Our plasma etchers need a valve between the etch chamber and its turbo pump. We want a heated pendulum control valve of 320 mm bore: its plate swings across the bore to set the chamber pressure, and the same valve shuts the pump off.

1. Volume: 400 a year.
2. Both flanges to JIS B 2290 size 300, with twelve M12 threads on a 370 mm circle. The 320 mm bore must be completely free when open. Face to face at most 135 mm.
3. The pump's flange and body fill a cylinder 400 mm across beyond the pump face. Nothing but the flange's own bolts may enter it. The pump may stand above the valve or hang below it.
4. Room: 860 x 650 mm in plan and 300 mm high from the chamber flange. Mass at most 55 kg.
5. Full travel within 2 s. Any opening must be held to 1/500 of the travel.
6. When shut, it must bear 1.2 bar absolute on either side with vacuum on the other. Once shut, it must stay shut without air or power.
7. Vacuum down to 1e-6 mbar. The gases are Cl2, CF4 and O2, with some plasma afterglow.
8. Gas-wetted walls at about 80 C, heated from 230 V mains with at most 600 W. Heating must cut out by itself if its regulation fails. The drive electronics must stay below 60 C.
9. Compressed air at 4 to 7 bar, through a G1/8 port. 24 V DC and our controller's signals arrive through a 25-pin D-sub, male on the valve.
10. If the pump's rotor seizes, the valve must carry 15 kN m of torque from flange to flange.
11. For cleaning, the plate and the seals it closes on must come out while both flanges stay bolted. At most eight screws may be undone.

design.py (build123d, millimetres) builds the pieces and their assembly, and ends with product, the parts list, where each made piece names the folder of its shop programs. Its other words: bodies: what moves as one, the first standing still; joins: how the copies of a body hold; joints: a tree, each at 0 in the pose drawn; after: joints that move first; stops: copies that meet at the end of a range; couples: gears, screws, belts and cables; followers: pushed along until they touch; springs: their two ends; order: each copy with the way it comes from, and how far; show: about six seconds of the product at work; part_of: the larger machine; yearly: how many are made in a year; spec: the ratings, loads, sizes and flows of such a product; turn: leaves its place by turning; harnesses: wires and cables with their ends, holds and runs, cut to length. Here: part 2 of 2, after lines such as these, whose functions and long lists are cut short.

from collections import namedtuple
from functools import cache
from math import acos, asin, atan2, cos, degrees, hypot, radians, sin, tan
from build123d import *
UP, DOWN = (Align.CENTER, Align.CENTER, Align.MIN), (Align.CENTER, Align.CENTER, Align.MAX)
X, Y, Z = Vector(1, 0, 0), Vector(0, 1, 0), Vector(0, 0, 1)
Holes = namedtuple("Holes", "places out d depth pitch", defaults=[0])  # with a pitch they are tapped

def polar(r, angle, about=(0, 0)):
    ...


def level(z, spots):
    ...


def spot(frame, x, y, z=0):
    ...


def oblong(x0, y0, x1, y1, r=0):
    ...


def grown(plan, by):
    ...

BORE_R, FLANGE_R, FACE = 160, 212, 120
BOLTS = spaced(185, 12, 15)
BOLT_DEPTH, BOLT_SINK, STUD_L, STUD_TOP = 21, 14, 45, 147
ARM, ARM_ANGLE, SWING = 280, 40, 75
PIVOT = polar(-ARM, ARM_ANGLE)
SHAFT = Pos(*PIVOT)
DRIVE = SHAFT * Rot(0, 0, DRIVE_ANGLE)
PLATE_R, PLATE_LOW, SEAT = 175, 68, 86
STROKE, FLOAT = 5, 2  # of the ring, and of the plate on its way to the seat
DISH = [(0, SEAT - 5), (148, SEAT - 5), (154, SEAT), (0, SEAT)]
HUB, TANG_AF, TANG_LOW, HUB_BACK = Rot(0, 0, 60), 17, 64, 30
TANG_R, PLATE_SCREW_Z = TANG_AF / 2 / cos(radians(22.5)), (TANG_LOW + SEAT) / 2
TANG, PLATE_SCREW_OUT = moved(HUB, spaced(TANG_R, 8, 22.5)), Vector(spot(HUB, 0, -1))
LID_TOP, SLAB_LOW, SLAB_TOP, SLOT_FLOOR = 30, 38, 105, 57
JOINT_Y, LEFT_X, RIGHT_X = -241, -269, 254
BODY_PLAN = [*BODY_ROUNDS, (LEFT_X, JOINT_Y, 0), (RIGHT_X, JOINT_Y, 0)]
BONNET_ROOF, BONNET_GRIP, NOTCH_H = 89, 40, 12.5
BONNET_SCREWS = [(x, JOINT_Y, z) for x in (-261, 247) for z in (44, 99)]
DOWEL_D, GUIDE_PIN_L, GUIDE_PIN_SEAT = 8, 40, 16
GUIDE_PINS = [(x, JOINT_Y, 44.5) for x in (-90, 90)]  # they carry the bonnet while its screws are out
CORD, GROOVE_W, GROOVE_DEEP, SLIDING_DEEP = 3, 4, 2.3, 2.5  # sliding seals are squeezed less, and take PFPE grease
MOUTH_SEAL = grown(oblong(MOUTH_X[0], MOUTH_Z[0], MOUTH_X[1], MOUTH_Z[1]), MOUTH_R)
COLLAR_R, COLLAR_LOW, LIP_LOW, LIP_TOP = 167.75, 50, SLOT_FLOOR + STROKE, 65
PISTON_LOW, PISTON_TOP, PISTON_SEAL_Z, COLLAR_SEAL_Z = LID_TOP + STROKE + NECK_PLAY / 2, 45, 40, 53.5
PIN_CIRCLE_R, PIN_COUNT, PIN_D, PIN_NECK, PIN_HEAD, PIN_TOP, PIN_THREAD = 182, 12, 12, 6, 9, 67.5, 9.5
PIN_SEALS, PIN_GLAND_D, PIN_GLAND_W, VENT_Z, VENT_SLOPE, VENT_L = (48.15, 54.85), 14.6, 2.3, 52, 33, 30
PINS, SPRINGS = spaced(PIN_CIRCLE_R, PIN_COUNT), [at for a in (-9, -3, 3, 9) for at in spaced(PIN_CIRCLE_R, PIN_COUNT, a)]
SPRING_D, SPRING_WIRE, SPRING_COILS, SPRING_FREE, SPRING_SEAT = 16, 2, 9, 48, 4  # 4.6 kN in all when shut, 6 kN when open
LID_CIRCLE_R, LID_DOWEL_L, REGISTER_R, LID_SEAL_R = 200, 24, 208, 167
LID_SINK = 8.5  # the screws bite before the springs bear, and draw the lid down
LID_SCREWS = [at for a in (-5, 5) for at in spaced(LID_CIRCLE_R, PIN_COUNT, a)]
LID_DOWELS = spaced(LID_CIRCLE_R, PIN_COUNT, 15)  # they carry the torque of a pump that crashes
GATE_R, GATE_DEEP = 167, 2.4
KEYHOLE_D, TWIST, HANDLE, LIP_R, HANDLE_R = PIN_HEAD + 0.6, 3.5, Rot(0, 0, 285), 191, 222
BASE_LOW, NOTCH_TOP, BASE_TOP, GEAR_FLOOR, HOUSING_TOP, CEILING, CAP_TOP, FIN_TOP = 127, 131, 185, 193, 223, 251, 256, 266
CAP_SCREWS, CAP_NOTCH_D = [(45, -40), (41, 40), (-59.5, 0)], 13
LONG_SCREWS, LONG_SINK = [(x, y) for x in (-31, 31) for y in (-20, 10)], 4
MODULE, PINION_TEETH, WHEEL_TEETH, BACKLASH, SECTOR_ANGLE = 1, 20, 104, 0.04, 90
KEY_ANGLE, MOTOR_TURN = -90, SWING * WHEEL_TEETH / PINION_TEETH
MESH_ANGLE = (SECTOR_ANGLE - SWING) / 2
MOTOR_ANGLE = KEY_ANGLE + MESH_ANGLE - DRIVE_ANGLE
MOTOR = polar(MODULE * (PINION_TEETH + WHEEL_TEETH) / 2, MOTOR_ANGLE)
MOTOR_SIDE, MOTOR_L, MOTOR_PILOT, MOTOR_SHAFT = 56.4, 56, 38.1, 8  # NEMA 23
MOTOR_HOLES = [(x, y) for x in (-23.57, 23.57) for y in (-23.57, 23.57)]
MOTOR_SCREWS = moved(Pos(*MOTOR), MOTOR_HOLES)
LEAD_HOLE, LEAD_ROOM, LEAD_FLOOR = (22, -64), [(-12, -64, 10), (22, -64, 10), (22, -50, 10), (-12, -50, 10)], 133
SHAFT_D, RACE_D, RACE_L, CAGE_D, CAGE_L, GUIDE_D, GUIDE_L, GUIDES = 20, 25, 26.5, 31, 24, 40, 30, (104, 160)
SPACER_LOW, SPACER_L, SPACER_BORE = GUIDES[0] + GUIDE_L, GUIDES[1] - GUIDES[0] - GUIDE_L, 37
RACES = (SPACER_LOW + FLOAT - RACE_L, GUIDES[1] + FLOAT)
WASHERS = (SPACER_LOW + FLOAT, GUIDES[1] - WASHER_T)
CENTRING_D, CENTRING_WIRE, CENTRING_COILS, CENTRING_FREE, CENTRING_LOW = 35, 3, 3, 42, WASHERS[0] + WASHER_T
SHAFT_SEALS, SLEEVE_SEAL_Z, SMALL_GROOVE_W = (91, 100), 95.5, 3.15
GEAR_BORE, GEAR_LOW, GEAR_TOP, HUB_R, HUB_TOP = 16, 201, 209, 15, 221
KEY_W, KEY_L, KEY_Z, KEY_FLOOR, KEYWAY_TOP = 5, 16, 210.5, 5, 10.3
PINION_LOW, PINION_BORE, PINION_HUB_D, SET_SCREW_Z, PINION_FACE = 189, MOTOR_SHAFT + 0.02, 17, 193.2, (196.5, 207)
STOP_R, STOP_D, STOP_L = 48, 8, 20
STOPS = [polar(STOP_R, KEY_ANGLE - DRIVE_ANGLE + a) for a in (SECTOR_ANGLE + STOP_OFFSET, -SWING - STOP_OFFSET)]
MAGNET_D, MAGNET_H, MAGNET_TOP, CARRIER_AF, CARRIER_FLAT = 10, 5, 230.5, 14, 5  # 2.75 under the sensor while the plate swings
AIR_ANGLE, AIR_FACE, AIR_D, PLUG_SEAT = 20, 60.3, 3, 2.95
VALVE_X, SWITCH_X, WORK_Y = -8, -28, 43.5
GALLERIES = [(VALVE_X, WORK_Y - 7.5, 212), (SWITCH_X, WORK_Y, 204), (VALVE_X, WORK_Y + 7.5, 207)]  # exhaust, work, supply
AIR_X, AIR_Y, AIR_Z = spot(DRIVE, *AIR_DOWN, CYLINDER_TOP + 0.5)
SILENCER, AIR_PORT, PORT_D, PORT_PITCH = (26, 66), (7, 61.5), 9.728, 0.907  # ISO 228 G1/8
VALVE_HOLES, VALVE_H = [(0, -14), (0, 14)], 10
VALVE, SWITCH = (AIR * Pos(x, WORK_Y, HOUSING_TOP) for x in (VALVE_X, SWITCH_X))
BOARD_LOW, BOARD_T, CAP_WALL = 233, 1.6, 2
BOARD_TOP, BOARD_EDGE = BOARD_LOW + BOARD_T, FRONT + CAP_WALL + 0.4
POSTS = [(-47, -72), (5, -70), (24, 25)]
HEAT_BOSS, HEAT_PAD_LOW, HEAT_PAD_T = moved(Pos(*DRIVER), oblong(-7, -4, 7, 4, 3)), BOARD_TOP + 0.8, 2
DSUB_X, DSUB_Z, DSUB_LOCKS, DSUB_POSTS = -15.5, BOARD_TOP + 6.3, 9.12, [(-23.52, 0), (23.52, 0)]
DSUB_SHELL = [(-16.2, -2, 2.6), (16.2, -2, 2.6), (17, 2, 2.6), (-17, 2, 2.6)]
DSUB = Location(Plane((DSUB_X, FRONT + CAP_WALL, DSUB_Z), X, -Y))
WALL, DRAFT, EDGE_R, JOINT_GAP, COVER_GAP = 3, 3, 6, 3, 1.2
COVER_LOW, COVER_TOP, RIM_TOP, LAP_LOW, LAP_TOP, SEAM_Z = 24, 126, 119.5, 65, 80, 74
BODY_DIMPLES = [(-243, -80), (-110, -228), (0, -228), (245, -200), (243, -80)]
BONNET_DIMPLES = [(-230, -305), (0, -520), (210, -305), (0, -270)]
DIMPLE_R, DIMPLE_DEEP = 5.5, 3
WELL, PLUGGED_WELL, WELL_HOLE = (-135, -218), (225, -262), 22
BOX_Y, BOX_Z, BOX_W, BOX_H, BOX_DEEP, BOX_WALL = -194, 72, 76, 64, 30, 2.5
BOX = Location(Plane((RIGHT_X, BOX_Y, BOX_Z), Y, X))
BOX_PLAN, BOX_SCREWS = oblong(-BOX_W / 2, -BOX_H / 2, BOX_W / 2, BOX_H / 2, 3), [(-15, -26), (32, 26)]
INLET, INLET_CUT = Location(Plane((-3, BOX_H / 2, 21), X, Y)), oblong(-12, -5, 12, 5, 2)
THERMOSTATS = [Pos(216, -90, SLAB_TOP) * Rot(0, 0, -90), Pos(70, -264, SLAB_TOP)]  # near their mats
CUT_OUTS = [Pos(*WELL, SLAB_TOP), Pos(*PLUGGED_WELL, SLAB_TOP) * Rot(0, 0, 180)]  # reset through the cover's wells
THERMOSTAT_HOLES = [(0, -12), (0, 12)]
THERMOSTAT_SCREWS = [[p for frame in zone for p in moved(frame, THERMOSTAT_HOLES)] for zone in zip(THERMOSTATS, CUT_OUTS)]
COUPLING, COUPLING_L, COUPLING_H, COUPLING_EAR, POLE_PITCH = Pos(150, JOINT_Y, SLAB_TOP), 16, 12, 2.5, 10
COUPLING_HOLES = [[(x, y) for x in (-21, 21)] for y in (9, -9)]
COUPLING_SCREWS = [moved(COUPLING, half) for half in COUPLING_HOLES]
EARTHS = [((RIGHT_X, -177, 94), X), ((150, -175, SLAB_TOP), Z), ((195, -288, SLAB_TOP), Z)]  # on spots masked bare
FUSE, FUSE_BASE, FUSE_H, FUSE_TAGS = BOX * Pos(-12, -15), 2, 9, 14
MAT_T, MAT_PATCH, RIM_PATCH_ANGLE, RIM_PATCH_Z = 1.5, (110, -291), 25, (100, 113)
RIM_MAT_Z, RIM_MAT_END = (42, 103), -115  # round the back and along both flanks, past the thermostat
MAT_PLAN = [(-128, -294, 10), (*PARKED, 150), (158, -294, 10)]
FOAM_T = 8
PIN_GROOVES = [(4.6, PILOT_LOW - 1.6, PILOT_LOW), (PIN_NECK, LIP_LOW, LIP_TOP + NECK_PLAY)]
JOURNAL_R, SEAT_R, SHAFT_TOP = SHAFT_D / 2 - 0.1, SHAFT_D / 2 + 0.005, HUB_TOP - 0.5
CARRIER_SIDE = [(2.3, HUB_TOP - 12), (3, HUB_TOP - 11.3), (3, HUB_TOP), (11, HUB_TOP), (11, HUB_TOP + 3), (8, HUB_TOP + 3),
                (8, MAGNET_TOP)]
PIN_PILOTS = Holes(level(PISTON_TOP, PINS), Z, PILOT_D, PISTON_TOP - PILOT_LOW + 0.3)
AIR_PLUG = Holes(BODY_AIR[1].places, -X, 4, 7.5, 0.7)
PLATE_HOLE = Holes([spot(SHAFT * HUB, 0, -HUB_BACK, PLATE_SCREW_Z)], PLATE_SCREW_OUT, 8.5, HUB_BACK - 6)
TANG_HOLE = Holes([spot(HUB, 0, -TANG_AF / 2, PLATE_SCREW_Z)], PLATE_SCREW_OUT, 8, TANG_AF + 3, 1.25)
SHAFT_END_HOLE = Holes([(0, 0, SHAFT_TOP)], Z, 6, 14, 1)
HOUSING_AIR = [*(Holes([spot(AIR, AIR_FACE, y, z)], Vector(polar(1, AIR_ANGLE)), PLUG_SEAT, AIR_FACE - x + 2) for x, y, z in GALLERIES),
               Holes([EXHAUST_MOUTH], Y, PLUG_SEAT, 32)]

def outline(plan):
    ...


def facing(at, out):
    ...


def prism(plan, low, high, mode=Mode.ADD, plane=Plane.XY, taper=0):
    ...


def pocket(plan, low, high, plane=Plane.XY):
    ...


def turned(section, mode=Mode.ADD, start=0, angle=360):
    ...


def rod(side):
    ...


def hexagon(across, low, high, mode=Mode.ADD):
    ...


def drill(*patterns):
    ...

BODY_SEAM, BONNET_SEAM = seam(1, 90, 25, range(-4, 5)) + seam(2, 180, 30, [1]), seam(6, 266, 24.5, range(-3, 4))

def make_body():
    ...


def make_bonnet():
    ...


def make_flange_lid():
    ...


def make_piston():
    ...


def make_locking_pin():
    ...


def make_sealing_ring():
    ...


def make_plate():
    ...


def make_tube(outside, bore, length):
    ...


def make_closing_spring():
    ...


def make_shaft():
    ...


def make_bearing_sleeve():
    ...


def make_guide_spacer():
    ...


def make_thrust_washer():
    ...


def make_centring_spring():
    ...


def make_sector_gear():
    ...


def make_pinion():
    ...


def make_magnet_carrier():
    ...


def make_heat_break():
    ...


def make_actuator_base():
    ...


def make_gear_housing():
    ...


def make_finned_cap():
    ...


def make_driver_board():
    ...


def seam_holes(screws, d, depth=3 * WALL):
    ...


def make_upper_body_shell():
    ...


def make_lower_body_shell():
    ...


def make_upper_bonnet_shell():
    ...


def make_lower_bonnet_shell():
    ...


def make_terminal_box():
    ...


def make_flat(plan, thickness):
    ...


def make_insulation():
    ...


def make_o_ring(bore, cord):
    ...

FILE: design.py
def make_bonnet_seal():
    path = outline(MOUTH_SEAL).outer_wire()
    with BuildPart() as seal:
        with BuildSketch(Plane(path @ 0, z_dir=path % 0)):
            Circle(CORD / 2)
        sweep(path=path)
    return seal.part


def make_cap_screw(d, length):
    head, key = {3: (5.5, 2.5), 4: (7, 3), 5: (8.5, 4), 6: (10, 5)}[d]
    with BuildPart() as screw:
        rod([(d / 2, -length), (d / 2, 0), (head / 2, 0), (head / 2, 0.9 * d), (0.45 * head, d)])
        hexagon(key, 0.45 * d, d, Mode.SUBTRACT)
    return screw.part


def make_button_screw(length):
    with BuildPart() as screw:
        rod([(2, -length), (2, 0), (3.8, 0), (3.8, 2.2)])
        fillet(screw.edges().group_by(Axis.Z)[-1], 1.9)
        hexagon(2.5, 0.9, 2.2, Mode.SUBTRACT)
    return screw.part


def make_pan_screw(d, length, point=0.4):
    with BuildPart() as screw:
        rod([(d / 2 - point / 2, -length), (d / 2, point - length), (d / 2, 0), (2.75, 0), (2.75, 2.4)])
        fillet(screw.edges().group_by(Axis.Z)[-1], 1.2)
        with BuildSketch(Plane.XY.offset(2.4)):
            Rectangle(2.8, 0.7)
            Rectangle(0.7, 2.8)
        extrude(amount=-1.3, mode=Mode.SUBTRACT)
    return screw.part


def make_set_screw(d, length):
    with BuildPart() as screw:
        Cylinder(d / 2, length, align=DOWN)
        chamfer(screw.edges().filter_by(GeomType.CIRCLE), d / 20)
        hexagon(d / 2, -0.4 * d, 0, Mode.SUBTRACT)
    return screw.part


def make_plate_screw():
    with BuildPart() as screw:
        Cylinder(4, 40, align=DOWN)
        hexagon(13, 0, 5.3)
    return screw.part


def make_lock_washer(outside, bore, thickness):
    with BuildPart() as washer:
        turned(oblong(bore / 2, 0, outside / 2, thickness), angle=355)
    return washer.part


def make_standoff(d, across, length, stud):
    with BuildPart() as standoff:
        hexagon(across, 0, length)
        Cylinder(d / 2, stud, align=DOWN)
        drill(Holes([(0, 0, length)], Z, d, min(6.5, length - 0.5)))
    return standoff.part


def make_round(d, length, edge=0.3):
    with BuildPart() as bar:
        Cylinder(d / 2, length, align=UP)
        chamfer(bar.edges().filter_by(GeomType.CIRCLE), edge)
    return bar.part


def make_ball_plug():
    with BuildPart() as ball:
        Sphere(AIR_D / 2)
    return ball.part


def make_key():
    with BuildPart() as key:
        with BuildSketch():
            SlotOverall(KEY_L, KEY_W)
        extrude(amount=KEY_W)
        chamfer(key.edges().filter_by(Plane.XY), 0.3)
    return key.part


def make_motor():
    with BuildPart() as motor:
        Box(MOTOR_SIDE, MOTOR_SIDE, MOTOR_L, align=DOWN)
        chamfer(motor.edges().filter_by(Axis.Z), 4)
        for x, y in MOTOR_HOLES:
            pocket([(x, y, 4.8), (2 * x, 2 * y, 4.8)], -MOTOR_L, -5)
        Cylinder(MOTOR_PILOT / 2, 1.6, align=UP)
        Hole(MOTOR_SHAFT / 2 + 0.05, 20)
        with Locations(*MOTOR_HOLES):
            Hole(2.55)
    return motor.part


def make_motor_shaft():
    with BuildPart() as shaft:
        rod([(MOTOR_SHAFT / 2, -19.9), (MOTOR_SHAFT / 2, 21)])
        pocket(oblong(MOTOR_SHAFT / 2 - 0.5, -4, 5, 4), 6, 21)
    return shaft.part


def make_solenoid_valve():
    with BuildPart() as valve:
        Box(16, 36, VALVE_H, align=UP)
        Box(16, 18, 24, align=UP)
        drill(Holes(level(0, VALVE_HOLES), -Z, 3.2, VALVE_H), Holes([(0, y - WORK_Y, 0) for _, y, _ in GALLERIES], -Z, 2.5, 3))
    return valve.part


def make_pressure_switch():
    with BuildPart() as switch:
        rod([(2.5, -4), (2.5, 0), (5.5, 0), (5.5, 21)])
        hexagon(12, 0, 6)
    return switch.part


def make_silencer():
    with BuildPart() as silencer:
        rod([(PORT_D / 2, -6), (PORT_D / 2, 0), (5.5, 0), (5.5, 5), (3.5, 6.5)])
        hexagon(13, 0, 4)
        drill(Holes([(0, 0, -6)], -Z, 6, 9))
    return silencer.part


def make_dsub_body():
    with BuildPart() as body:
        prism(oblong(-26.5, -6.3, 26.5, 6.2), -12.7, -0.4)
        prism(grown(DSUB_SHELL, -0.5), -0.4, 0.5)
        with Locations(*DSUB_POSTS):
            Hole(1.42, 7)
    return body.part


def make_dsub_shell():
    with BuildPart() as steel:
        prism(oblong(-26.5, -6.2, 26.5, 6.2, 1), -0.4, 0)
        prism(DSUB_SHELL, 0, 6)
        pocket(grown(DSUB_SHELL, -0.5), -0.4, 6)
        with Locations(*DSUB_POSTS):
            Hole(1.55)
    return steel.part


def make_dsub_pins():
    with BuildPart() as pins:
        for y, count in ((1.42, 13), (-1.42, 12)):
            with Locations((0, y, 0.5)), GridLocations(2.77, 0, count, 1):
                Cylinder(0.5, 4.8, align=UP)
    return pins.part


def make_rim_heater():
    with BuildPart() as mat:
        prism(grown(BODY_PLAN, MAT_T), *RIM_MAT_Z)
        pocket(BODY_PLAN, *RIM_MAT_Z)
        split(bisect_by=Plane((0, RIM_MAT_END, 0), z_dir=Y))
        turned(oblong(FLANGE_R, RIM_PATCH_Z[0], FLANGE_R + 4, RIM_PATCH_Z[1]), start=RIM_PATCH_ANGLE, angle=6)  # patch over the leads
        drill(*seam_holes(BODY_SEAM, 16, 15))  # keeps the foil away from the screws
    return mat.part


def make_bonnet_heater():
    with BuildPart() as mat:
        prism(MAT_PLAN, 0, MAT_T)
        with Locations(MAT_PATCH):
            Box(20, 12, 6, align=UP)
    return mat.part


def disc_switch():
    prism([(*THERMOSTAT_HOLES[0], 4), (1, 0, 9), (*THERMOSTAT_HOLES[1], 4), (-1, 0, 9)], 0, 0.6)
    Cylinder(8, 11, align=UP)
    drill(Holes(level(0, THERMOSTAT_HOLES), -Z, 3.4, 1))


def make_thermostat():
    with BuildPart() as switch:
        disc_switch()
        with Locations((0, 0, 10)):
            Box(32, 6.3, 0.8)
    return switch.part


def make_thermal_cut_out():
    with BuildPart() as switch:
        disc_switch()
        Cylinder(2.5, 16, align=UP)  # reset button
    return switch.part


def coupling_half(y0, y1, holes):
    prism(oblong(-17, y0, 17, y1), 0, COUPLING_H)
    prism(oblong(-25, y0 + 2, 25, y1 - 2, 2), 0, COUPLING_EAR)
    drill(Holes(level(0, holes), -Z, 3.4, COUPLING_EAR))


def make_coupling_socket():
    with BuildPart() as socket:
        coupling_half(0, COUPLING_L, COUPLING_HOLES[0])
        prism(oblong(-15, -10, 15, 0), 2, COUPLING_H - 2)
        drill(Holes([(k * POLE_PITCH, -10, COUPLING_H / 2) for k in (-1, 0, 1)], -Y, 2.5, 11))
    return socket.part


def make_coupling_plug():
    with BuildPart() as plug:
        coupling_half(-COUPLING_L, 0, COUPLING_HOLES[1])
        pocket(oblong(-15.4, -10.4, 15.4, 0), 1.6, COUPLING_H - 1.6)
        for k, length in ((-1, 7), (0, 10), (1, 7)):
            with Locations(facing((k * POLE_PITCH, -10.4, COUPLING_H / 2), Y)):
                Cylinder(1.25, length, align=UP)
    return plug.part


def make_heater_inlet():
    with BuildPart() as inlet:
        prism(grown(INLET_CUT, 1), 0, 1.5)
        prism(grown(INLET_CUT, -0.1), -14, 0)
        prism([(-11.5, -9), (11.5, -9), (12.5, -BOX_WALL - 0.1), (-12.5, -BOX_WALL - 0.1)], -2, 2, plane=Plane.XZ)  # snaps
        pocket(oblong(-10.5, -3.8, 10.5, 3.8, 3.5), -9, 1.5)
        with Locations((0, 0, -18)), GridLocations(7, 0, 3, 1):
            Cylinder(1, 16, align=UP)
    return inlet.part


def make_fuse_holder():
    with BuildPart() as holder:
        Box(2 * FUSE_TAGS + 2, 9, FUSE_BASE, align=UP)
        with GridLocations(15, 0, 2, 1):
            Box(5, 6.5, FUSE_H + 1.5, align=UP)
        with GridLocations(2 * FUSE_TAGS, 0, 2, 1):
            Box(0.5, 3, FUSE_H, align=UP)
        with Locations((0, 0, FUSE_H)):
            Cylinder(2.5, 21, rotation=(0, 90, 0), mode=Mode.SUBTRACT)
        Hole(1.6)
    return holder.part


def make_hole_plug():
    r = WELL_HOLE / 2
    with BuildPart() as plug:
        rod([(r - 0.6, -9), (r + 0.4, -WALL - 0.8), (r - 0.05, -WALL), (r - 0.05, 0), (13.25, 0), (13.25, 1), (11, 1.5)])
        Cylinder(r - 1.3, 9, align=DOWN, mode=Mode.SUBTRACT)
        with Locations((0, 0, -0.8)), PolarLocations(r, 6):
            Box(6, 2, 9, align=DOWN, mode=Mode.SUBTRACT)
    return plug.part


FLIP = Rot(180, 0, 0)
ROTOR = DRIVE * Pos(*MOTOR) * Rot(0, 0, MOTOR_ANGLE + 180 + (MESH_ANGLE * WHEEL_TEETH + 180) / PINION_TEETH)
DIMPLES, SEAM = BODY_DIMPLES + BONNET_DIMPLES, BODY_SEAM + BONNET_SEAM
UPPER_STANDOFF, LOWER_STANDOFF = COVER_TOP - DIMPLE_DEEP - WALL - SLAB_TOP, SLAB_LOW - COVER_LOW - DIMPLE_DEEP - WALL
O_RINGS = {"Gate seal": (330, CORD), "Collar seal": (325, CORD), "Lid seal": (330, CORD), "Inner piston seal": (345, CORD),
           "Outer piston seal": (370, CORD), "Pin seal": (11.2, 1.8), "Shaft seal": (20, 2.5), "Sleeve seal": (27.5, 2.5),
           "Air seal": (6, 2)}
FITTED_BORES = {"Collar seal": 330, "Outer piston seal": 377, "Shaft seal": 19.5}  # as their grooves stretch or crowd them

if __name__ == "__main__":
    seal = {name: make_o_ring(FITTED_BORES.get(name, bore), cord) for name, (bore, cord) in O_RINGS.items()}
    pin, spring, stud = make_locking_pin(), make_closing_spring(), make_set_screw(12, STUD_L)
    inner_ring, thrust_washer = make_tube(RACE_D, SHAFT_D, RACE_L), make_thrust_washer()
    guide, cage = make_tube(GUIDE_D, CAGE_D, GUIDE_L), make_tube(CAGE_D, RACE_D, CAGE_L)
    lid_dowel, guide_pin = make_round(DOWEL_D, LID_DOWEL_L), make_round(DOWEL_D, GUIDE_PIN_L, 0.8)
    lid_screw, bonnet_screw, long_screw = make_cap_screw(6, 40), make_cap_screw(6, 55), make_cap_screw(6, 80)
    motor_screw, cap_screw, valve_screw = make_cap_screw(5, 12), make_cap_screw(4, 40), make_cap_screw(3, 16)
    cover_screw, box_screw = make_button_screw(8), make_button_screw(40)
    seam_screw, small_screw, earth_washer = make_pan_screw(2.9, 9.5, 2.3), make_pan_screw(3, 6), make_lock_washer(7.6, 4.1, 0.9)
    upper_standoff, lower_standoff = make_standoff(4, 7, UPPER_STANDOFF, 8), make_standoff(4, 7, LOWER_STANDOFF, 8)
    post, jack_post = make_standoff(3, 5.5, BOARD_LOW - HOUSING_TOP, 6), make_standoff(2.84, 4.75, 4, 7)
    ball, stop_pin, thermostat = make_ball_plug(), make_round(STOP_D, STOP_L), make_thermostat()
    cut_out, coupling_screw = make_thermal_cut_out(), make_pan_screw(3, 8)
    assembly = Compound(children=[
        Location() * make_body(),  # Body-1
        Location() * make_bonnet(),  # Bonnet-1
        Location() * make_flange_lid(),  # Flange lid-1
        Location() * make_plate(),  # Plate-1
        Location() * make_sealing_ring(),  # Sealing ring-1
        Location() * make_piston(),  # Piston-1
        *[Pos(*at) * pin for at in PINS],  # Locking pin
        *[Pos(*at, SPRING_SEAT) * spring for at in SPRINGS],  # Closing spring
        Pos(0, 0, PLATE_LOW - GATE_DEEP / 2) * seal["Gate seal"],  # Gate seal-1
        Pos(0, 0, COLLAR_SEAL_Z) * seal["Collar seal"],  # Collar seal-1
        Pos(0, 0, LID_TOP - GROOVE_DEEP / 2) * seal["Lid seal"],  # Lid seal-1
        Pos(0, 0, PISTON_SEAL_Z) * seal["Inner piston seal"],  # Inner piston seal-1
        Pos(0, 0, PISTON_SEAL_Z) * seal["Outer piston seal"],  # Outer piston seal-1
        *[Pos(*at, z) * seal["Pin seal"] for z in PIN_SEALS for at in PINS],  # Pin seal
        *[Pos(*PIVOT, z) * seal["Shaft seal"] for z in SHAFT_SEALS],  # Shaft seal
        Pos(*PIVOT, SLEEVE_SEAL_Z) * seal["Sleeve seal"],  # Sleeve seal-1
        *[Pos(AIR_X, AIR_Y, z) * seal["Air seal"] for z in (FACE + 0.75, BASE_LOW + 0.75, BASE_TOP - 0.75)],  # Air seal
        Pos(0, JOINT_Y - GROOVE_DEEP / 2) * Rot(90, 0, 0) * make_bonnet_seal(),  # Bonnet seal-1
        *[Pos(*at, STUD_TOP) * stud for at in BOLTS],  # Stud
        *[Pos(*at, LID_SINK) * FLIP * lid_screw for at in LID_SCREWS],  # Lid screw
        *[Pos(*at, LID_TOP - LID_DOWEL_L / 2) * lid_dowel for at in LID_DOWELS],  # Lid dowel
        *[facing(Vector(at) + Y * GUIDE_PIN_SEAT, -Y) * guide_pin for at in GUIDE_PINS],  # Guide pin
        *[facing(Vector(at) - Y * BONNET_GRIP, -Y) * bonnet_screw for at in BONNET_SCREWS],  # Bonnet screw
        facing(PLATE_HOLE.places[0], PLATE_SCREW_OUT) * make_tube(18, 8.4, 2),  # Plate washer-1
        facing(PLATE_HOLE.places[0], PLATE_SCREW_OUT) * Pos(0, 0, 2) * make_plate_screw(),  # Plate screw-1
        SHAFT * make_shaft(),  # Shaft-1
        SHAFT * make_bearing_sleeve(),  # Bearing sleeve-1
        *[Pos(*PIVOT, z) * inner_ring for z in RACES],  # Bearing inner ring
        *[Pos(*PIVOT, z + 1) * cage for z in RACES],  # Ball cage
        *[Pos(*PIVOT, z) * guide for z in GUIDES],  # Guide bush
        Pos(*PIVOT, SPACER_LOW) * make_guide_spacer(),  # Guide spacer-1
        *[Pos(*PIVOT, z) * thrust_washer for z in WASHERS],  # Thrust washer
        Pos(*PIVOT, CENTRING_LOW) * make_centring_spring(),  # Centring spring-1
        SHAFT * Pos(0, -KEY_FLOOR, KEY_Z) * Rot(90, 0, 90) * make_key(),  # Key-1
        SHAFT * Rot(0, 0, KEY_ANGLE) * make_sector_gear(),  # Sector gear-1
        SHAFT * make_magnet_carrier(),  # Magnet carrier-1
        Pos(*PIVOT, MAGNET_TOP - MAGNET_H) * make_round(MAGNET_D, MAGNET_H),  # Magnet-1
        DRIVE * make_heat_break(),  # Heat break-1
        DRIVE * make_actuator_base(),  # Actuator base-1
        DRIVE * make_gear_housing(),  # Gear housing-1
        DRIVE * make_finned_cap(),  # Finned cap-1
        *[DRIVE * Pos(*at, GEAR_FLOOR - LONG_SINK) * long_screw for at in LONG_SCREWS],  # Long screw
        *[DRIVE * Pos(*at, CAP_TOP) * cap_screw for at in CAP_SCREWS],  # Cap screw
        *[DRIVE * Pos(*at, BASE_TOP) * stop_pin for at in STOPS],  # Stop pin
        DRIVE * Pos(*MOTOR, BASE_TOP) * make_motor(),  # Motor-1
        ROTOR * Pos(0, 0, BASE_TOP) * make_motor_shaft(),  # Motor shaft-1
        ROTOR * make_pinion(),  # Pinion-1
        ROTOR * facing((MOTOR_SHAFT / 2 + 4.5, 0, SET_SCREW_Z), X) * make_set_screw(4, 5),  # Set screw-1
        *[DRIVE * Pos(*at, BASE_TOP - 5) * FLIP * motor_screw for at in MOTOR_SCREWS],  # Motor screw
        DRIVE * VALVE * make_solenoid_valve(),  # Solenoid valve-1
        *[DRIVE * VALVE * Pos(*at, VALVE_H) * valve_screw for at in VALVE_HOLES],  # Valve screw
        DRIVE * SWITCH * make_pressure_switch(),  # Pressure switch-1
        DRIVE * Pos(*SILENCER, HOUSING_TOP) * make_silencer(),  # Silencer-1
        *[DRIVE * Pos(Vector(h.places[0]) - h.out * 1.8) * ball for h in HOUSING_AIR],  # Ball plug
        facing(AIR_PLUG.places[0], -X) * make_set_screw(4, 6),  # Air plug-1
        DRIVE * Pos(0, 0, BOARD_LOW) * make_driver_board(),  # Driver board-1
        *[DRIVE * Pos(*at, HOUSING_TOP) * post for at in POSTS],  # Board post
        *[DRIVE * Pos(*at, BOARD_TOP) * small_screw for at in POSTS],  # Board screw
        DRIVE * Pos(0, 0, HEAT_PAD_LOW) * make_flat(HEAT_BOSS, HEAT_PAD_T),  # Thermal pad-1
        DRIVE * DSUB * make_dsub_body(),  # D-sub body-1
        DRIVE * DSUB * make_dsub_shell(),  # D-sub shell-1
        DRIVE * DSUB * make_dsub_pins(),  # D-sub pins-1
        *[DRIVE * DSUB * Pos(*at, CAP_WALL) * jack_post for at in DSUB_POSTS],  # Jack post
        Location() * make_upper_body_shell(),  # Upper body shell-1
        Location() * make_lower_body_shell(),  # Lower body shell-1
        Location() * make_upper_bonnet_shell(),  # Upper bonnet shell-1
        Location() * make_lower_bonnet_shell(),  # Lower bonnet shell-1
        *[Pos(*at, SLAB_TOP) * upper_standoff for at in DIMPLES],  # Upper standoff
        *[Pos(*at, SLAB_LOW) * FLIP * lower_standoff for at in DIMPLES],  # Lower standoff
        *[Pos(*at, COVER_TOP - DIMPLE_DEEP) * cover_screw for at in DIMPLES],  # Cover screw
        *[Pos(*at, COVER_LOW + DIMPLE_DEEP) * FLIP * cover_screw for at in DIMPLES],  # Cover screw
        *[facing(at, out) * seam_screw for at, out in SEAM],  # Seam screw
        Pos(*PLUGGED_WELL, COVER_TOP) * make_hole_plug(),  # Hole plug-1
        *[Pos(0, 0, z) * make_insulation() for z in (SLAB_TOP + MAT_T, SLAB_LOW - FOAM_T)],  # Insulation
        Location() * make_rim_heater(),  # Rim heater-1
        Pos(0, 0, SLAB_TOP) * make_bonnet_heater(),  # Bonnet heater-1
        *[frame * thermostat for frame in THERMOSTATS],  # Thermostat
        *[frame * cut_out for frame in CUT_OUTS],  # Thermal cut-out
        *[Pos(*at, SLAB_TOP + 0.6) * small_screw for zone in THERMOSTAT_SCREWS for at in zone],  # Thermostat screw
        COUPLING * make_coupling_socket(),  # Coupling socket-1
        COUPLING * make_coupling_plug(),  # Coupling plug-1
        *[Pos(*at, SLAB_TOP + COUPLING_EAR) * coupling_screw for half in COUPLING_SCREWS for at in half],  # Coupling screw
        BOX * make_terminal_box(),  # Terminal box-1
        BOX * INLET * make_heater_inlet(),  # Heater inlet-1
        *[BOX * Pos(*at, BOX_DEEP) * box_screw for at in BOX_SCREWS],  # Box screw
        FUSE * make_fuse_holder(),  # Fuse holder-1
        FUSE * Pos(0, 0, FUSE_BASE) * small_screw,  # Holder screw-1
        FUSE * facing((-10, 0, FUSE_H), X) * make_round(5, 20),  # Fuse-1
        *[facing(*at) * earth_washer for at in EARTHS],  # Earth washer
        *[facing(*at) * Pos(0, 0, 0.9) * cover_screw for at in EARTHS],  # Earth screw
    ])


def copies(name, last, first=1):
    return [f"{name}-{k}" for k in range(first, last + 1)]


def put(names, way=None, travel=0):
    return {"put": [names] if isinstance(names, str) else names, **({"from": tuple(way), "travel": travel} if travel else {})}


def way(frame, x, y, z=0):
    return tuple(Vector(spot(frame, x, y, z)) - frame.position)


def thread(male, d, pitch, low, high, at=(0, 0)):
    return {"male": male, "d": d, "pitch": pitch, "from": [*at, low], "to": [*at, high]}


def bought(name, material, finish, grams, *threads):
    return {"bought": name, "material": material, "finish": finish, "grams": grams, **({"threads": threads} if threads else {})}


def standoff(d, pitch, across, length, stud):
    return bought(f"threaded spacer M{d} x {length} with stud, hexagon {across}", "brass", "nickel", round(across ** 2 * length / 140, 1),
                  thread(True, d, pitch, 0, -stud), thread(False, d, pitch, length, length - 6.5))

def end(on, by, at, out, **more):
    return {"on": on, "by": by, "at": tuple(at), "out": tuple(out), **more}


def leads(unit, frame, at, out, socket, size, amps, cores, *run):
    """A unit's own leads, plugged into the board. A core is (net, pin, colour)."""
    return {"name": unit, "after": "Board screw-1", "runs": [["unit", *run, "board"]],
            "ends": {"unit": end(f"{unit}-1", "lead", spot(frame, *at), way(frame, *out), row=way(frame, -out[1], out[0]), pitch=2),
                     "board": {"board": "Driver board-1", "ref": socket}},
            "wires": [[net, f"unit.{k}", f"board.{pin}", f"{size} {colour}", amps] for k, (net, pin, colour) in enumerate(cores, 1)]}


def mains(name, colour, amps, first, last, *run, sleeved=False, **tapes):
    return {"name": name, "after": "Fuse-1", "ends": {"a": first, "b": last},
            "runs": [{"via": ["a", *run, "b"], **({"cover": "sleeve"} if sleeved else {})}],
            "holds": {key: {"by": "tape", "on": "Body-1", "at": (*at, SLAB_TOP + (1.8 if sleeved else 1.2)), "along": along}
                      for key, (at, along) in tapes.items()},
            "wires": [[name, "a.1", "b.1", f"0.75 mm2 silicone {colour}", amps]]}


def tab(zone, side):
    frame = THERMOSTATS[zone - 1]  # its receptacles are fully insulated
    return end(f"Thermostat-{zone}", "spade 6.3", spot(frame, 16 * side, 0, 10), way(frame, side, 0), row=way(frame, 0, 1))


def cut_out_lead(zone, side):
    frame = CUT_OUTS[zone - 1]
    return end(f"Thermal cut-out-{zone}", "lead", spot(frame, 7.6, 2.5 * side, 6), way(frame, 1, 0))


def socket_pole(k, entry=0):
    return end("Coupling socket-1", "spring", spot(COUPLING, k * POLE_PITCH + 2.5 * entry, COUPLING_L, COUPLING_H / 2), Y)


def plug_pole(k):
    return end("Coupling plug-1", "spring", spot(COUPLING, k * POLE_PITCH, -COUPLING_L, COUPLING_H / 2), -Y)


def inlet_pin(k):
    return end("Heater inlet-1", "solder", spot(BOX * INLET, 7 * k, 0, -18), -Z)


def fuse_tag(side):
    return end("Fuse holder-1", "solder", spot(FUSE, FUSE_TAGS * side, 1.5, FUSE_H - 2), Z)


def earth(k, out):
    at, axis = EARTHS[k - 1]
    return end(f"Earth screw-{k}", "ring M4", at, out, row=axis)


def mat_lead(side):
    return end("Bonnet heater-1", "lead", (MAT_PATCH[0] + 10 * side, MAT_PATCH[1], SLAB_TOP + 3.5), X * side)


def rim_lead(z):
    return end("Rim heater-1", "lead", (*polar(FLANGE_R + 2, RIM_PATCH_ANGLE), z), (*polar(1, RIM_PATCH_ANGLE - 90), 0))


ALUMINIUM, STAINLESS, GEAR_STEEL, SHELL_PLASTIC = "aluminium 6061-T6", "stainless steel 316L", "alloy steel 42CrMo4", "PC V0"
BRONZE, LAMINATE, HARD_COAT = "phosphor bronze", "G10 laminate", "#3c3c3a anodised"
MADE = {
    "Body": (ALUMINIUM, HARD_COAT), "Bonnet": (ALUMINIUM, HARD_COAT), "Flange lid": (ALUMINIUM, HARD_COAT),
    "Plate": (ALUMINIUM, HARD_COAT), "Sealing ring": (ALUMINIUM, HARD_COAT), "Piston": (ALUMINIUM, HARD_COAT),
    "Locking pin": (STAINLESS, "stainless steel"), "Closing spring": ("stainless steel 304", "stainless steel"),
    "Shaft": (STAINLESS, "stainless steel"), "Bearing sleeve": (STAINLESS, "stainless steel"),
    "Guide spacer": (STAINLESS, "stainless steel"), "Thrust washer": (BRONZE, "bronze"),
    "Centring spring": ("stainless steel 304", "stainless steel"), "Heat break": (LAMINATE, "white plastic"),
    "Sector gear": (GEAR_STEEL, "steel"), "Pinion": (GEAR_STEEL, "steel"), "Magnet carrier": (ALUMINIUM, "aluminium"),
    "Actuator base": (ALUMINIUM, "white paint"), "Gear housing": (ALUMINIUM, "polished aluminium"),
    "Finned cap": (ALUMINIUM, "black anodised"), "Driver board": ("FR4", "green plastic"),
    "Upper body shell": (SHELL_PLASTIC, "black plastic"), "Lower body shell": (SHELL_PLASTIC, "black plastic"),
    "Upper bonnet shell": (SHELL_PLASTIC, "black plastic"), "Lower bonnet shell": (SHELL_PLASTIC, "black plastic"),
    "Terminal box": (SHELL_PLASTIC, "black plastic"), "Insulation": ("foam", "grey foam"),  # silicone foam
}
PLANNED_THREADS = {
    "Piston": [thread(False, 6, 1, PISTON_TOP - PIN_PILOTS.depth, PISTON_LOW, at) for at in PINS],
    "Locking pin": [thread(True, 6, 1, PIN_GROOVES[0][1], PISTON_TOP - PIN_THREAD)],
    "Shaft": [thread(False, 6, 1, SHAFT_TOP, SHAFT_TOP - SHAFT_END_HOLE.depth),
              {"male": False, "d": 8, "pitch": 1.25, "from": TANG_HOLE.places[0], "to": spot(HUB, 0, TANG_AF / 2, PLATE_SCREW_Z)}],
    "Magnet carrier": [thread(True, 6, 1, HUB_TOP - 2, CARRIER_SIDE[0][1])],
}
STANDARD = {
    "Stud": "ISO4026 M12x45", "Lid screw": "ISO4762 M6x40", "Bonnet screw": "ISO4762 M6x55", "Guide pin": "ISO2338 8x40",
    "Long screw": "ISO4762 M6x80", "Cap screw": "ISO4762 M4x40", "Motor screw": "ISO4762 M5x12", "Valve screw": "ISO4762 M3x16",
    "Set screw": "ISO4026 M4x5", "Board screw": "ISO7045 M3x6", "Thermostat screw": "ISO7045 M3x6", "Cover screw": "ISO7380 M4x8",
    "Box screw": "ISO7380 M4x40", "Earth screw": "ISO7380 M4x8", "Holder screw": "ISO7045 M3x6", "Air plug": "ISO4026 M4x6",
    "Ball plug": "BALL 3", "Seam screw": "TAPPING 2.9x9.5", "Coupling screw": "ISO7045 M3x8",
}
STEPPER, DSUB_NAME = "hybrid stepper, frame 56 (NEMA 23), 2.8 A from a 24 V chopper, 1.2 N m", "D-sub 25 male connector, right angle, 5 A"
BALL_GUIDE = "ball guide for turning and sliding 25 x 40 x 30, hardened bush ISO 9448-3 with its cage, preloaded, greased"

product = {
    "name": "Heated pendulum control valve DN320",
    "yearly": 400,
    "pieces": {
        **{name: {"folder": name.lower().replace(" ", "_"), "material": material, "finish": finish,
                  "threads": PLANNED_THREADS.get(name, [])} for name, (material, finish) in MADE.items()},
        **{name: {"bought": size, "material": "stainless steel 316", "finish": "stainless steel"} for name, size in STANDARD.items()},
        **{name: {"bought": f"ORING {bore}x{cord}", "material": "rubber FKM", "finish": "black rubber"} for name, (bore, cord) in O_RINGS.items()},
        "Bonnet seal": bought("O-ring 335 x 3, FKM", "rubber FKM", "black rubber", 14),
        "Plate screw": {"bought": "ISO4017 M8x40", "material": "stainless steel 316", "finish": "nickel"},  # A4-80, plated against galling
        "Bearing inner ring": bought("needle bearing inner ring IR 20 x 25 x 26.5", "bearing steel 100Cr6, 60 HRC", "ground steel", 36),
        "Guide bush": bought(BALL_GUIDE, "bearing steel 100Cr6, 62 HRC", "ground steel", 118),
        "Ball cage": bought(BALL_GUIDE, "brass", "brass", 40),
        "Magnet": {"bought": "MAGNET 10x5"},  # a grade for 150 C, magnetised across its diameter
        "Lid dowel": bought("hardened dowel pin 8 m6 x 24, steel, ISO 8734", "hardened steel, 60 HRC", "ground steel", 9.4),
        "Key": bought("parallel key DIN6885 A 5 x 5 x 16, steel C45", "steel C45", "steel", 3),
        "Stop pin": bought("hardened dowel pin 8 m6 x 20, steel, ISO 8734", "hardened steel, 60 HRC", "ground steel", 7.9),
        "Plate washer": bought("conical spring washer M8, DIN 6796, 8.4 x 18 x 2", "stainless steel 316", "stainless steel", 3),
        "Earth washer": bought("spring lock washer M4, DIN 127 B, 4.1 x 7.6 x 0.9", "stainless steel 316", "stainless steel", 0.2),
        "Fuse holder": bought("chassis fuse holder 5 x 20, solder tags, 250 V 6.3 A", "PBT-GF30 V0", "black plastic", 3),
        "Fuse": bought("ceramic fuse 5 x 20, T 3.15 A H 250 V", "ceramic", "white plastic", 1),
        "Motor": bought(STEPPER, "laminated steel", "black paint", 690),
        "Motor shaft": bought(STEPPER, "stainless steel 303", "ground steel", 10),
        "Solenoid valve": bought("manifold solenoid valve 3/2, 16 mm, 24 V DC 2.5 W, 8 bar, vents at rest, with its gasket",
                                 "PPS-GF40", "black plastic", 35),
        "Pressure switch": bought("pressure switch M5 with its seal, closes above 3.8 bar", "brass", "nickel", 12, thread(True, 5, 0.8, 0, -4)),
        "Silencer": bought("flat sintered silencer G1/8", "brass", "brass", 6, thread(True, PORT_D, PORT_PITCH, 0, -6)),
        "Thermal pad": bought("thermal gap pad 14 x 8 x 2", "silicone", "grey rubber", 0.5),
        "D-sub body": bought(DSUB_NAME, "PBT-GF30 V0", "black plastic", 9, *(thread(False, 2.84, 0.635, -0.4, -7, at) for at in DSUB_POSTS)),
        "D-sub shell": bought(DSUB_NAME, "steel", "nickel", 4),
        "D-sub pins": bought(DSUB_NAME, "brass", "gold", 0.8),
        "Jack post": bought("D-sub jack post 4-40 UNC", "brass", "nickel", 1, thread(True, 2.84, 0.635, 0, -7), thread(False, 2.84, 0.635, 4, 0.5)),
        "Board post": standoff(3, 0.5, 5.5, BOARD_LOW - HOUSING_TOP, 6),
        "Upper standoff": standoff(4, 0.7, 7, UPPER_STANDOFF, 8),
        "Lower standoff": standoff(4, 0.7, 7, LOWER_STANDOFF, 8),
        "Hole plug": bought("hole plug 22 mm, flat head 26.5, panel 0.8 to 3.2", "pa66", "black plastic", 1.5),
        # The mats are etched to their outlines.
        "Rim heater": bought("self-adhesive heater mat 915 x 61, 230 V 250 W, with thermal fuse 140 C", "etched foil in silicone", "#b5482a rubber", 150),
        "Bonnet heater": bought("self-adhesive heater mat 306 x 207, 230 V 250 W, with thermal fuse 140 C", "etched foil in silicone", "#b5482a rubber", 140),
        "Thermostat": bought("bimetal disc thermostat, flat tabs, 80 C, opens when hot, 10 A", "phenolic", "black plastic", 6),
        "Thermal cut-out": bought("bimetal thermal cut-out, sealed, with leads, 100 C, hand reset, 10 A", "phenolic", "black plastic", 6),
        "Coupling socket": bought("blind-mate connector, socket half, 2 poles and leading earth, floating contacts, twin spring terminals, 250 V 10 A",
                                  "PBT-GF30 V0", "black plastic", 14),
        "Coupling plug": bought("blind-mate connector, pin half, 2 poles and leading earth, spring terminals, 250 V 10 A",
                                "PBT-GF30 V0", "black plastic", 8),
        "Heater inlet": bought("snap-in mains inlet, 2 poles and earth in line, 250 V 6 A", "PA6-GF30 V0", "black plastic", 7),
    },
    "bodies": {
        "frame": ["Body-1"],
        "ring": ["Piston-1", "Sealing ring-1", "Gate seal-1", "Collar seal-1", "Inner piston seal-1", "Outer piston seal-1",
                 *copies("Locking pin", PIN_COUNT)],  # the ring has 0.4 of play on the pins
        "lower washer": ["Thrust washer-1"],
        "upper washer": ["Thrust washer-2"],
        "cages": copies("Ball cage", 2),  # they roll half as far as the shaft goes
        "pendulum": ["Shaft-1", "Plate-1", "Plate washer-1", "Plate screw-1", "Key-1", "Sector gear-1", "Magnet carrier-1", "Magnet-1",
                     *copies("Bearing inner ring", 2)],
        "rotor": ["Motor shaft-1", "Pinion-1", "Set screw-1"],
    },
    "joins": [
        *[[ring, "Shaft-1", "press"] for ring in copies("Bearing inner ring", 2)],
        *[[name, "Gear housing-1", "press"] for name in copies("Stop pin", 2) + copies("Ball plug", 4)],
        *[[name, "Body-1", "press"] for name in copies("Lid dowel", len(LID_DOWELS)) + copies("Guide pin", 2)],
        *[[stud, "Body-1", "glue"] for stud in copies("Stud", len(BOLTS))],  # set to height with thread locker
        *[[pin, "Piston-1", "glue"] for pin in copies("Locking pin", PIN_COUNT)], ["Air plug-1", "Body-1", "glue"],  # thread sealant
        ["Set screw-1", "Pinion-1", "glue"], ["Magnet carrier-1", "Shaft-1", "glue"],  # screwed at 2 N m with thread locker
        *[[screw, "Gear housing-1", "glue"] for screw in copies("Motor screw", 4)],  # thread locker
        ["Fuse-1", "Fuse holder-1", "snap"], ["Magnet-1", "Magnet carrier-1", "glue"], ["Thermal pad-1", "Finned cap-1", "glue"],
        ["D-sub body-1", "Driver board-1", "solder"], ["Rim heater-1", "Body-1", "glue"], ["Bonnet heater-1", "Bonnet-1", "glue"],
        ["Insulation-1", "Bonnet heater-1", "glue"], ["Insulation-2", "Bonnet-1", "glue"],
        ["Heater inlet-1", "Terminal box-1", "snap"], ["Hole plug-1", "Upper bonnet shell-1", "snap"],
        ["Gate seal-1", "Sealing ring-1", "snap"],  # the rubber is squeezed through the dovetail's mouth
    ],
    "joints": [
        # Without air and with the plate swung away, the ring rises 1 further, until the piston meets the body
        {"name": "unseal", "type": "slide", "on": "frame", "moves": "ring", "at": [0, 0, PISTON_LOW], "axis": -Z, "range": [0, STROKE]},
        {"name": "float", "type": "slide", "on": "frame", "moves": "lower washer", "at": [*PIVOT, WASHERS[0]], "axis": -Z, "range": [0, FLOAT]},
        # Gas on the pump's side pushes plate and ring down together, with no air and the gate still sealed
        {"name": "back pressure", "type": "slide", "on": "lower washer", "moves": "cages", "at": [*PIVOT, RACES[0]], "axis": -Z,
         "range": [0, STROKE - FLOAT], "after": {"unseal": STROKE, "float": FLOAT}},
        {"name": "give", "type": "slide", "on": "frame", "moves": "upper washer", "at": [*PIVOT, WASHERS[1]], "axis": -Z,
         "range": [0, STROKE - FLOAT]},
        {"name": "swing", "type": "hinge", "on": "cages", "moves": "pendulum", "at": [*PIVOT, RACES[0]], "axis": -Z,
         "range": [0, SWING], "after": {"unseal": STROKE}},
        {"name": "motor", "type": "hinge", "on": "frame", "moves": "rotor", "at": spot(DRIVE, *MOTOR, BASE_TOP), "axis": Z,
         "range": [0, MOTOR_TURN], "after": {"unseal": STROKE}},  # the phase current holds each setting
    ],
    "couples": [{"follows": "swing", "drive": "motor", "ratio": PINION_TEETH / WHEEL_TEETH, "between": ["Sector gear-1", "Pinion-1"]}],
    "followers": [{"joint": "float", "between": ["Plate-1", "Sealing ring-1"], "toward": 1},
                  {"joint": "give", "between": ["Thrust washer-2", "Bearing inner ring-2"], "toward": -1}],
    "stops": [
        {"joint": "unseal", "at": 0, "between": ["Sealing ring-1", "Plate-1"]},
        {"joint": "unseal", "at": STROKE, "between": ["Sealing ring-1", "Body-1"]},
        {"joint": "float", "at": 0, "between": ["Plate-1", "Body-1"]},
        {"joint": "float", "at": FLOAT, "between": ["Thrust washer-1", "Guide bush-1"]},
        {"joint": "give", "at": 0, "between": ["Thrust washer-2", "Guide bush-2"]},
        {"joint": "back pressure", "at": 0, "between": ["Bearing inner ring-1", "Thrust washer-1"]},
        {"joint": "back pressure", "at": STROKE - FLOAT, "between": ["Plate-1", "Sealing ring-1"]},
        {"joint": "swing", "at": 0, "between": ["Sector gear-1", "Stop pin-1"]},
        {"joint": "swing", "at": SWING, "between": ["Sector gear-1", "Stop pin-2"]},
    ],
    "springs": [
        *[{"copy": f"Closing spring-{k}", "from": ["frame", [*at, SPRING_SEAT]], "to": ["ring", [*at, PISTON_LOW]]}
          for k, at in enumerate(SPRINGS, 1)],
        {"copy": "Centring spring-1", "from": ["lower washer", [*PIVOT, CENTRING_LOW]], "to": ["upper washer", [*PIVOT, WASHERS[1]]]},
    ],
    "order": [
        put("Body-1"), put("Air plug-1", -X, 10), put(copies("Lid dowel", len(LID_DOWELS)), -Z, 20), put(copies("Guide pin", 2), -Y, 20),
        put(copies("Pin seal", 2 * PIN_COUNT, PIN_COUNT + 1), -Z, 30), put(copies("Pin seal", PIN_COUNT), -Z, 30),
        {"group": "piston", "steps": [put("Piston-1"), put(copies("Locking pin", PIN_COUNT), Z, 15),
                                      put("Inner piston seal-1", -Z, 15), put("Outer piston seal-1", -Z, 15)]},
        put("@piston", -Z, 40),
        {"group": "lid", "steps": [put("Flange lid-1"), put("Lid seal-1", Z, 10), put(copies("Closing spring", len(SPRINGS)), Z, 35)]},
        put("@lid", -Z, 20), put(copies("Lid screw", len(LID_SCREWS)), -Z, 40),
        {"group": "ring", "steps": [put("Sealing ring-1"), put("Gate seal-1", Z, 10), put("Collar seal-1", -Z, 10)]},
        # Bench air holds the piston down while ring and plate go in, and the plate is screwed on swung out
        {"put": ["@ring"], "turn": {"at": [0, 0, 0], "axis": Z, "angle": TWIST}, "path": [[0, 0, PIN_TOP - COLLAR_LOW + 0.25], [0, -450, 0]]},
        {"group": "shaft", "steps": [put("Shaft-1"), put("Bearing inner ring-1", -Z, 75), put("Thrust washer-1", Z, 90),
                                     put("Centring spring-1", Z, 90), put("Thrust washer-2", Z, 70), put("Bearing inner ring-2", Z, 65),
                                     put("Key-1", -Y, 10)]},
        {"group": "feedthrough", "steps": [put("Bearing sleeve-1"), put("Shaft seal-1", -Z, 10), put("Shaft seal-2", Z, 95),
                                           put("Sleeve seal-1", -Z, 15), put(["Guide bush-1", "Ball cage-1"], Z, 90), put("Guide spacer-1", Z, 60),
                                           put("@shaft", Z, 130), put(["Guide bush-2", "Ball cage-2"], Z, 65)]},
        put("@feedthrough", Z, 60), {"put": ["Plate-1"], "path": [PLATE_SCREW_OUT * 12, [0, -430, 0]]},
        put("Plate washer-1", PLATE_SCREW_OUT, 120), put("Plate screw-1", PLATE_SCREW_OUT, 150),
        {"group": "bonnet", "steps": [put("Bonnet-1"), put("Bonnet seal-1", Y, 10)]},
        put("@bonnet", -Y, 30), put(copies("Bonnet screw", 4), -Y, 120),
        put(copies("Upper standoff", len(DIMPLES)), Z, 30), put(copies("Lower standoff", len(DIMPLES)), -Z, 50),
        put("Rim heater-1", Y, 340), put("Bonnet heater-1", Z, 30), put("Insulation-1", Z, 30), put("Insulation-2", -Z, 40),
        put(copies("Thermostat", 2) + copies("Thermal cut-out", 2), Z, 30), put(copies("Thermostat screw", 8), Z, 30),
        put("Coupling socket-1", Z, 30), put("Coupling plug-1", -Y, 20), put(copies("Coupling screw", 4), Z, 30),
        # The earth wires' ring terminals go under these washers before the screws are tightened
        put("Earth washer-1", X, 10), put("Earth screw-1", X, 15), put(copies("Earth washer", 3, 2), Z, 20), put(copies("Earth screw", 3, 2), Z, 30),
        put("Fuse holder-1", X, 10), put("Holder screw-1", X, 20), put("Fuse-1", X, 10),
        {"group": "box", "steps": [put("Terminal box-1"), put("Heater inlet-1", Z, 25)]},
        put("@box", X, 20), put(copies("Box screw", 2), X, 45),
        put(["Lower body shell-1", "Lower bonnet shell-1"], -Z, 90), put(copies("Cover screw", 18, 10), -Z, 40),
        put(["Upper body shell-1", "Upper bonnet shell-1"], Z, 160), put(copies("Cover screw", 9), Z, 20),
        *[put(f"Seam screw-{k}", out, 15) for k, (_, out) in enumerate(SEAM, 1)], put("Hole plug-1", Z, 15),
        {"group": "foot", "steps": [put("Heat break-1"), put("Air seal-1", -Z, 10)]},
        {"group": "base", "steps": [put("Actuator base-1"), put("Air seal-2", -Z, 10), put("Air seal-3", Z, 10)]},
        put("@foot", Z, 105), put("@base", Z, 100),
        {"group": "motor", "steps": [put(["Motor-1", "Motor shaft-1"]), put("Pinion-1", Z, 25), put("Set screw-1", way(ROTOR, 1, 0), 40)]},
        {"group": "housing", "steps": [
            put("Gear housing-1"), *[put(f"Ball plug-{k}", way(DRIVE, *h.out), 10) for k, h in enumerate(HOUSING_AIR, 1)],
            put(copies("Stop pin", 2), Z, 45), put("@motor", -Z, 30), put(copies("Motor screw", 4), -Z, 70),
            put(["Pressure switch-1", "Silencer-1"], Z, 15), put("Solenoid valve-1", Z, 30), put(copies("Valve screw", 2), Z, 35)]},
        put("@housing", Z, 90), put(copies("Long screw", 4), Z, 120), put("Sector gear-1", Z, 55),
        put("Magnet carrier-1", Z, 50), put("Magnet-1", Z, 25), put(copies("Board post", 3), Z, 35),
        {"group": "board", "steps": [put("Driver board-1"), put(["D-sub body-1", "D-sub shell-1", "D-sub pins-1"], Z, 15)]},
        put("@board", Z, 30), put(copies("Board screw", 3), Z, 25),
        {"group": "cap", "steps": [put("Finned cap-1"), put("Thermal pad-1", -Z, 25)]},
        {"put": ["@cap"], "path": [[0, 0, 0.6], way(DRIVE, 0, -6.3), [0, 0, 40]]},
        put(copies("Cap screw", 3), Z, 55), put(copies("Jack post", 2), way(DRIVE, 0, -1), 15), put(copies("Stud", 12), Z, 25),
    ],
    "harnesses": [
        leads("Motor", DRIVE * Pos(*MOTOR), (MOTOR_SIDE / 2, 0, LEAD_FLOOR + 5), (1, 0), "J2", "AWG22", 2,
              [("PHASE_A1", 1, "black"), ("PHASE_A2", 2, "green"), ("PHASE_B1", 3, "red"), ("PHASE_B2", 4, "blue")],
              130, spot(DRIVE, *LEAD_HOLE, BASE_TOP - 15), spot(DRIVE, *LEAD_HOLE, HOUSING_TOP)),
        leads("Solenoid valve", DRIVE * VALVE, (0, -9, 17), (0, -1), "J3", "AWG24", 0.1, [("+24V", 1, "red"), ("COIL", 2, "black")], 44),
        leads("Pressure switch", DRIVE * SWITCH, (0, -5.5, 16), (0, -1), "J4", "AWG24", 0.01, [("+5V", 1, "brown"), ("FREE", 3, "white")], 41),
        mains("L", "brown", 2.2, inlet_pin(1), fuse_tag(1), 55, (274, -196, 58)),
        mains("L fused", "brown", 2.2, fuse_tag(-1), socket_pole(1, 1), 150, (259, -210, 90), (246, -215, 99), (185, -210, 108), sleeved=True),
        mains("N", "blue", 2.2, inlet_pin(-1), socket_pole(-1, 1), 125, (274, -214, 68), (267, -221, 86), (246, -209, 102), "t", 80, (160, -200, 117),
              sleeved=True, t=((203, -199), -X)),
        mains("PE", "green-yellow", 0, inlet_pin(0), earth(1, -Z), 85, (274, -186, 57)),
        mains("Coupling PE", "green-yellow", 0, earth(2, -Y), socket_pole(0), 39),
        mains("Body L", "brown", 1.1, socket_pole(1, -1), cut_out_lead(1, -1), 100, (142, -208, 119), "s", 86, "t", 119,
              s=((75, -222), -X), t=((-10, -221), -X)),
        mains("Body L guarded", "brown", 1.1, cut_out_lead(1, 1), tab(1, 1), 129, "s", 126, "t", 67, "u", 60,
              s=((0, -215), X), t=((120, -186), 2 * X + Y), u=((170, -145), X + Y)),
        mains("Body L switched", "brown", 1.1, tab(1, -1), rim_lead(111), 55, "u", 105, u=((217, -10), Y)),
        mains("Body N", "blue", 1.1, socket_pole(-1, -1), rim_lead(107), 115, (150, -192, 116), "s", 140, (234, -90, 111), "u", 125,
              s=((215, -155), X + Y), u=((226, -25), Y)),
        mains("Bonnet L", "brown", 1.1, plug_pole(1), cut_out_lead(2, -1), 70),
        mains("Bonnet L guarded", "brown", 1.1, cut_out_lead(2, 1), tab(2, 1), 130, (185, -277, 116), (150, -278, 118)),
        mains("Bonnet L switched", "brown", 1.1, tab(2, -1), mat_lead(-1), 95, (32, -278, 112)),
        mains("Bonnet N", "blue", 1.1, plug_pole(-1), mat_lead(1), 43),
        mains("Bonnet PE", "green-yellow", 0, plug_pole(0), earth(3, -X), 51),
    ],
    "show": [
        {"move": {"unseal": STROKE}, "seconds": 0.6},
        {"move": {"motor": MOTOR_TURN}, "seconds": 1.5},
        {"move": {"motor": 110}, "seconds": 1.2},
        {"move": {"motor": 190}, "seconds": 0.9},
        {"move": {"motor": 0}, "seconds": 1.2},
        {"move": {"unseal": 0}, "seconds": 0.6},
    ],
    "part_of": "plasma etcher",
    "spec": {
        "mates": [["Body-1", "JIS VF300 flange, PCD 370", [0, 0, FACE], Z], ["Flange lid-1", "JIS VF300 flange, PCD 370", [0, 0, 0], -Z],
                  ["Gear housing-1", "G1/8", spot(DRIVE, *AIR_PORT, HOUSING_TOP), Z]],
        "vacuum": ["Body-1", "Bonnet-1", "Flange lid-1"], "mbar": 1e-6, "bar": 1.2,
        "bake_c": 120, "range_c": [10, 120],  # of the vacuum side alone; with jacket and actuator it runs at 80
        "wetted": ["Body-1", "Bonnet-1", "Flange lid-1", "Plate-1", "Plate washer-1", "Plate screw-1", "Sealing ring-1", "Shaft-1",
                   "Bearing sleeve-1", "Gate seal-1", "Collar seal-1", "Lid seal-1", "Bonnet seal-1", "Shaft seal-1", "Sleeve seal-1",
                   *copies("Locking pin", PIN_COUNT), *copies("Pin seal", 2 * PIN_COUNT, PIN_COUNT + 1)],
        "meets": ["CF4", "Cl2", "O2"], "size": [775, 575, FIN_TOP], "grams": 47500, "volts": 230, "watts": 500,
        "hot": {"Rim heater-1": 110, "Bonnet heater-1": 100},
        "work": [{"drive": "motor", "by": "motor", "out": "swing", "travel": SWING, "newtons": 3000, "rated": 730},  # at 2.4 A peak
                 {"drive": "unseal", "by": "fluid", "out": "unseal", "travel": STROKE, "newtons": 2000, "rated": 8080}],  # at 4 bar
        "loads": [{"on": "Plate-1", "newtons": 10600, "way": Z, "at": [0, 0, PLATE_LOW]},
                  {"on": "Plate-1", "newtons": 10600, "way": -Z, "at": [0, 0, DISH[0][1]]}, {"in": "Bonnet-1", "bar": 1}],
        "flows": [{"of": "process gas", "bar": 1.2, "in": [0, 0, 2], "out": [0, 0, FACE - 2], "bore": 2 * BORE_R - 5,
                   "open": {"unseal": STROKE, "motor": MOTOR_TURN, "swing": SWING}, "shut": {"unseal": 0, "motor": 0}},
                  {"of": "air", "bar": 7, "in": spot(DRIVE, *AIR_PORT, HOUSING_TOP - 2), "out": (*polar(PIN_CIRCLE_R, 15), PISTON_TOP + 0.5)}],
    },
}
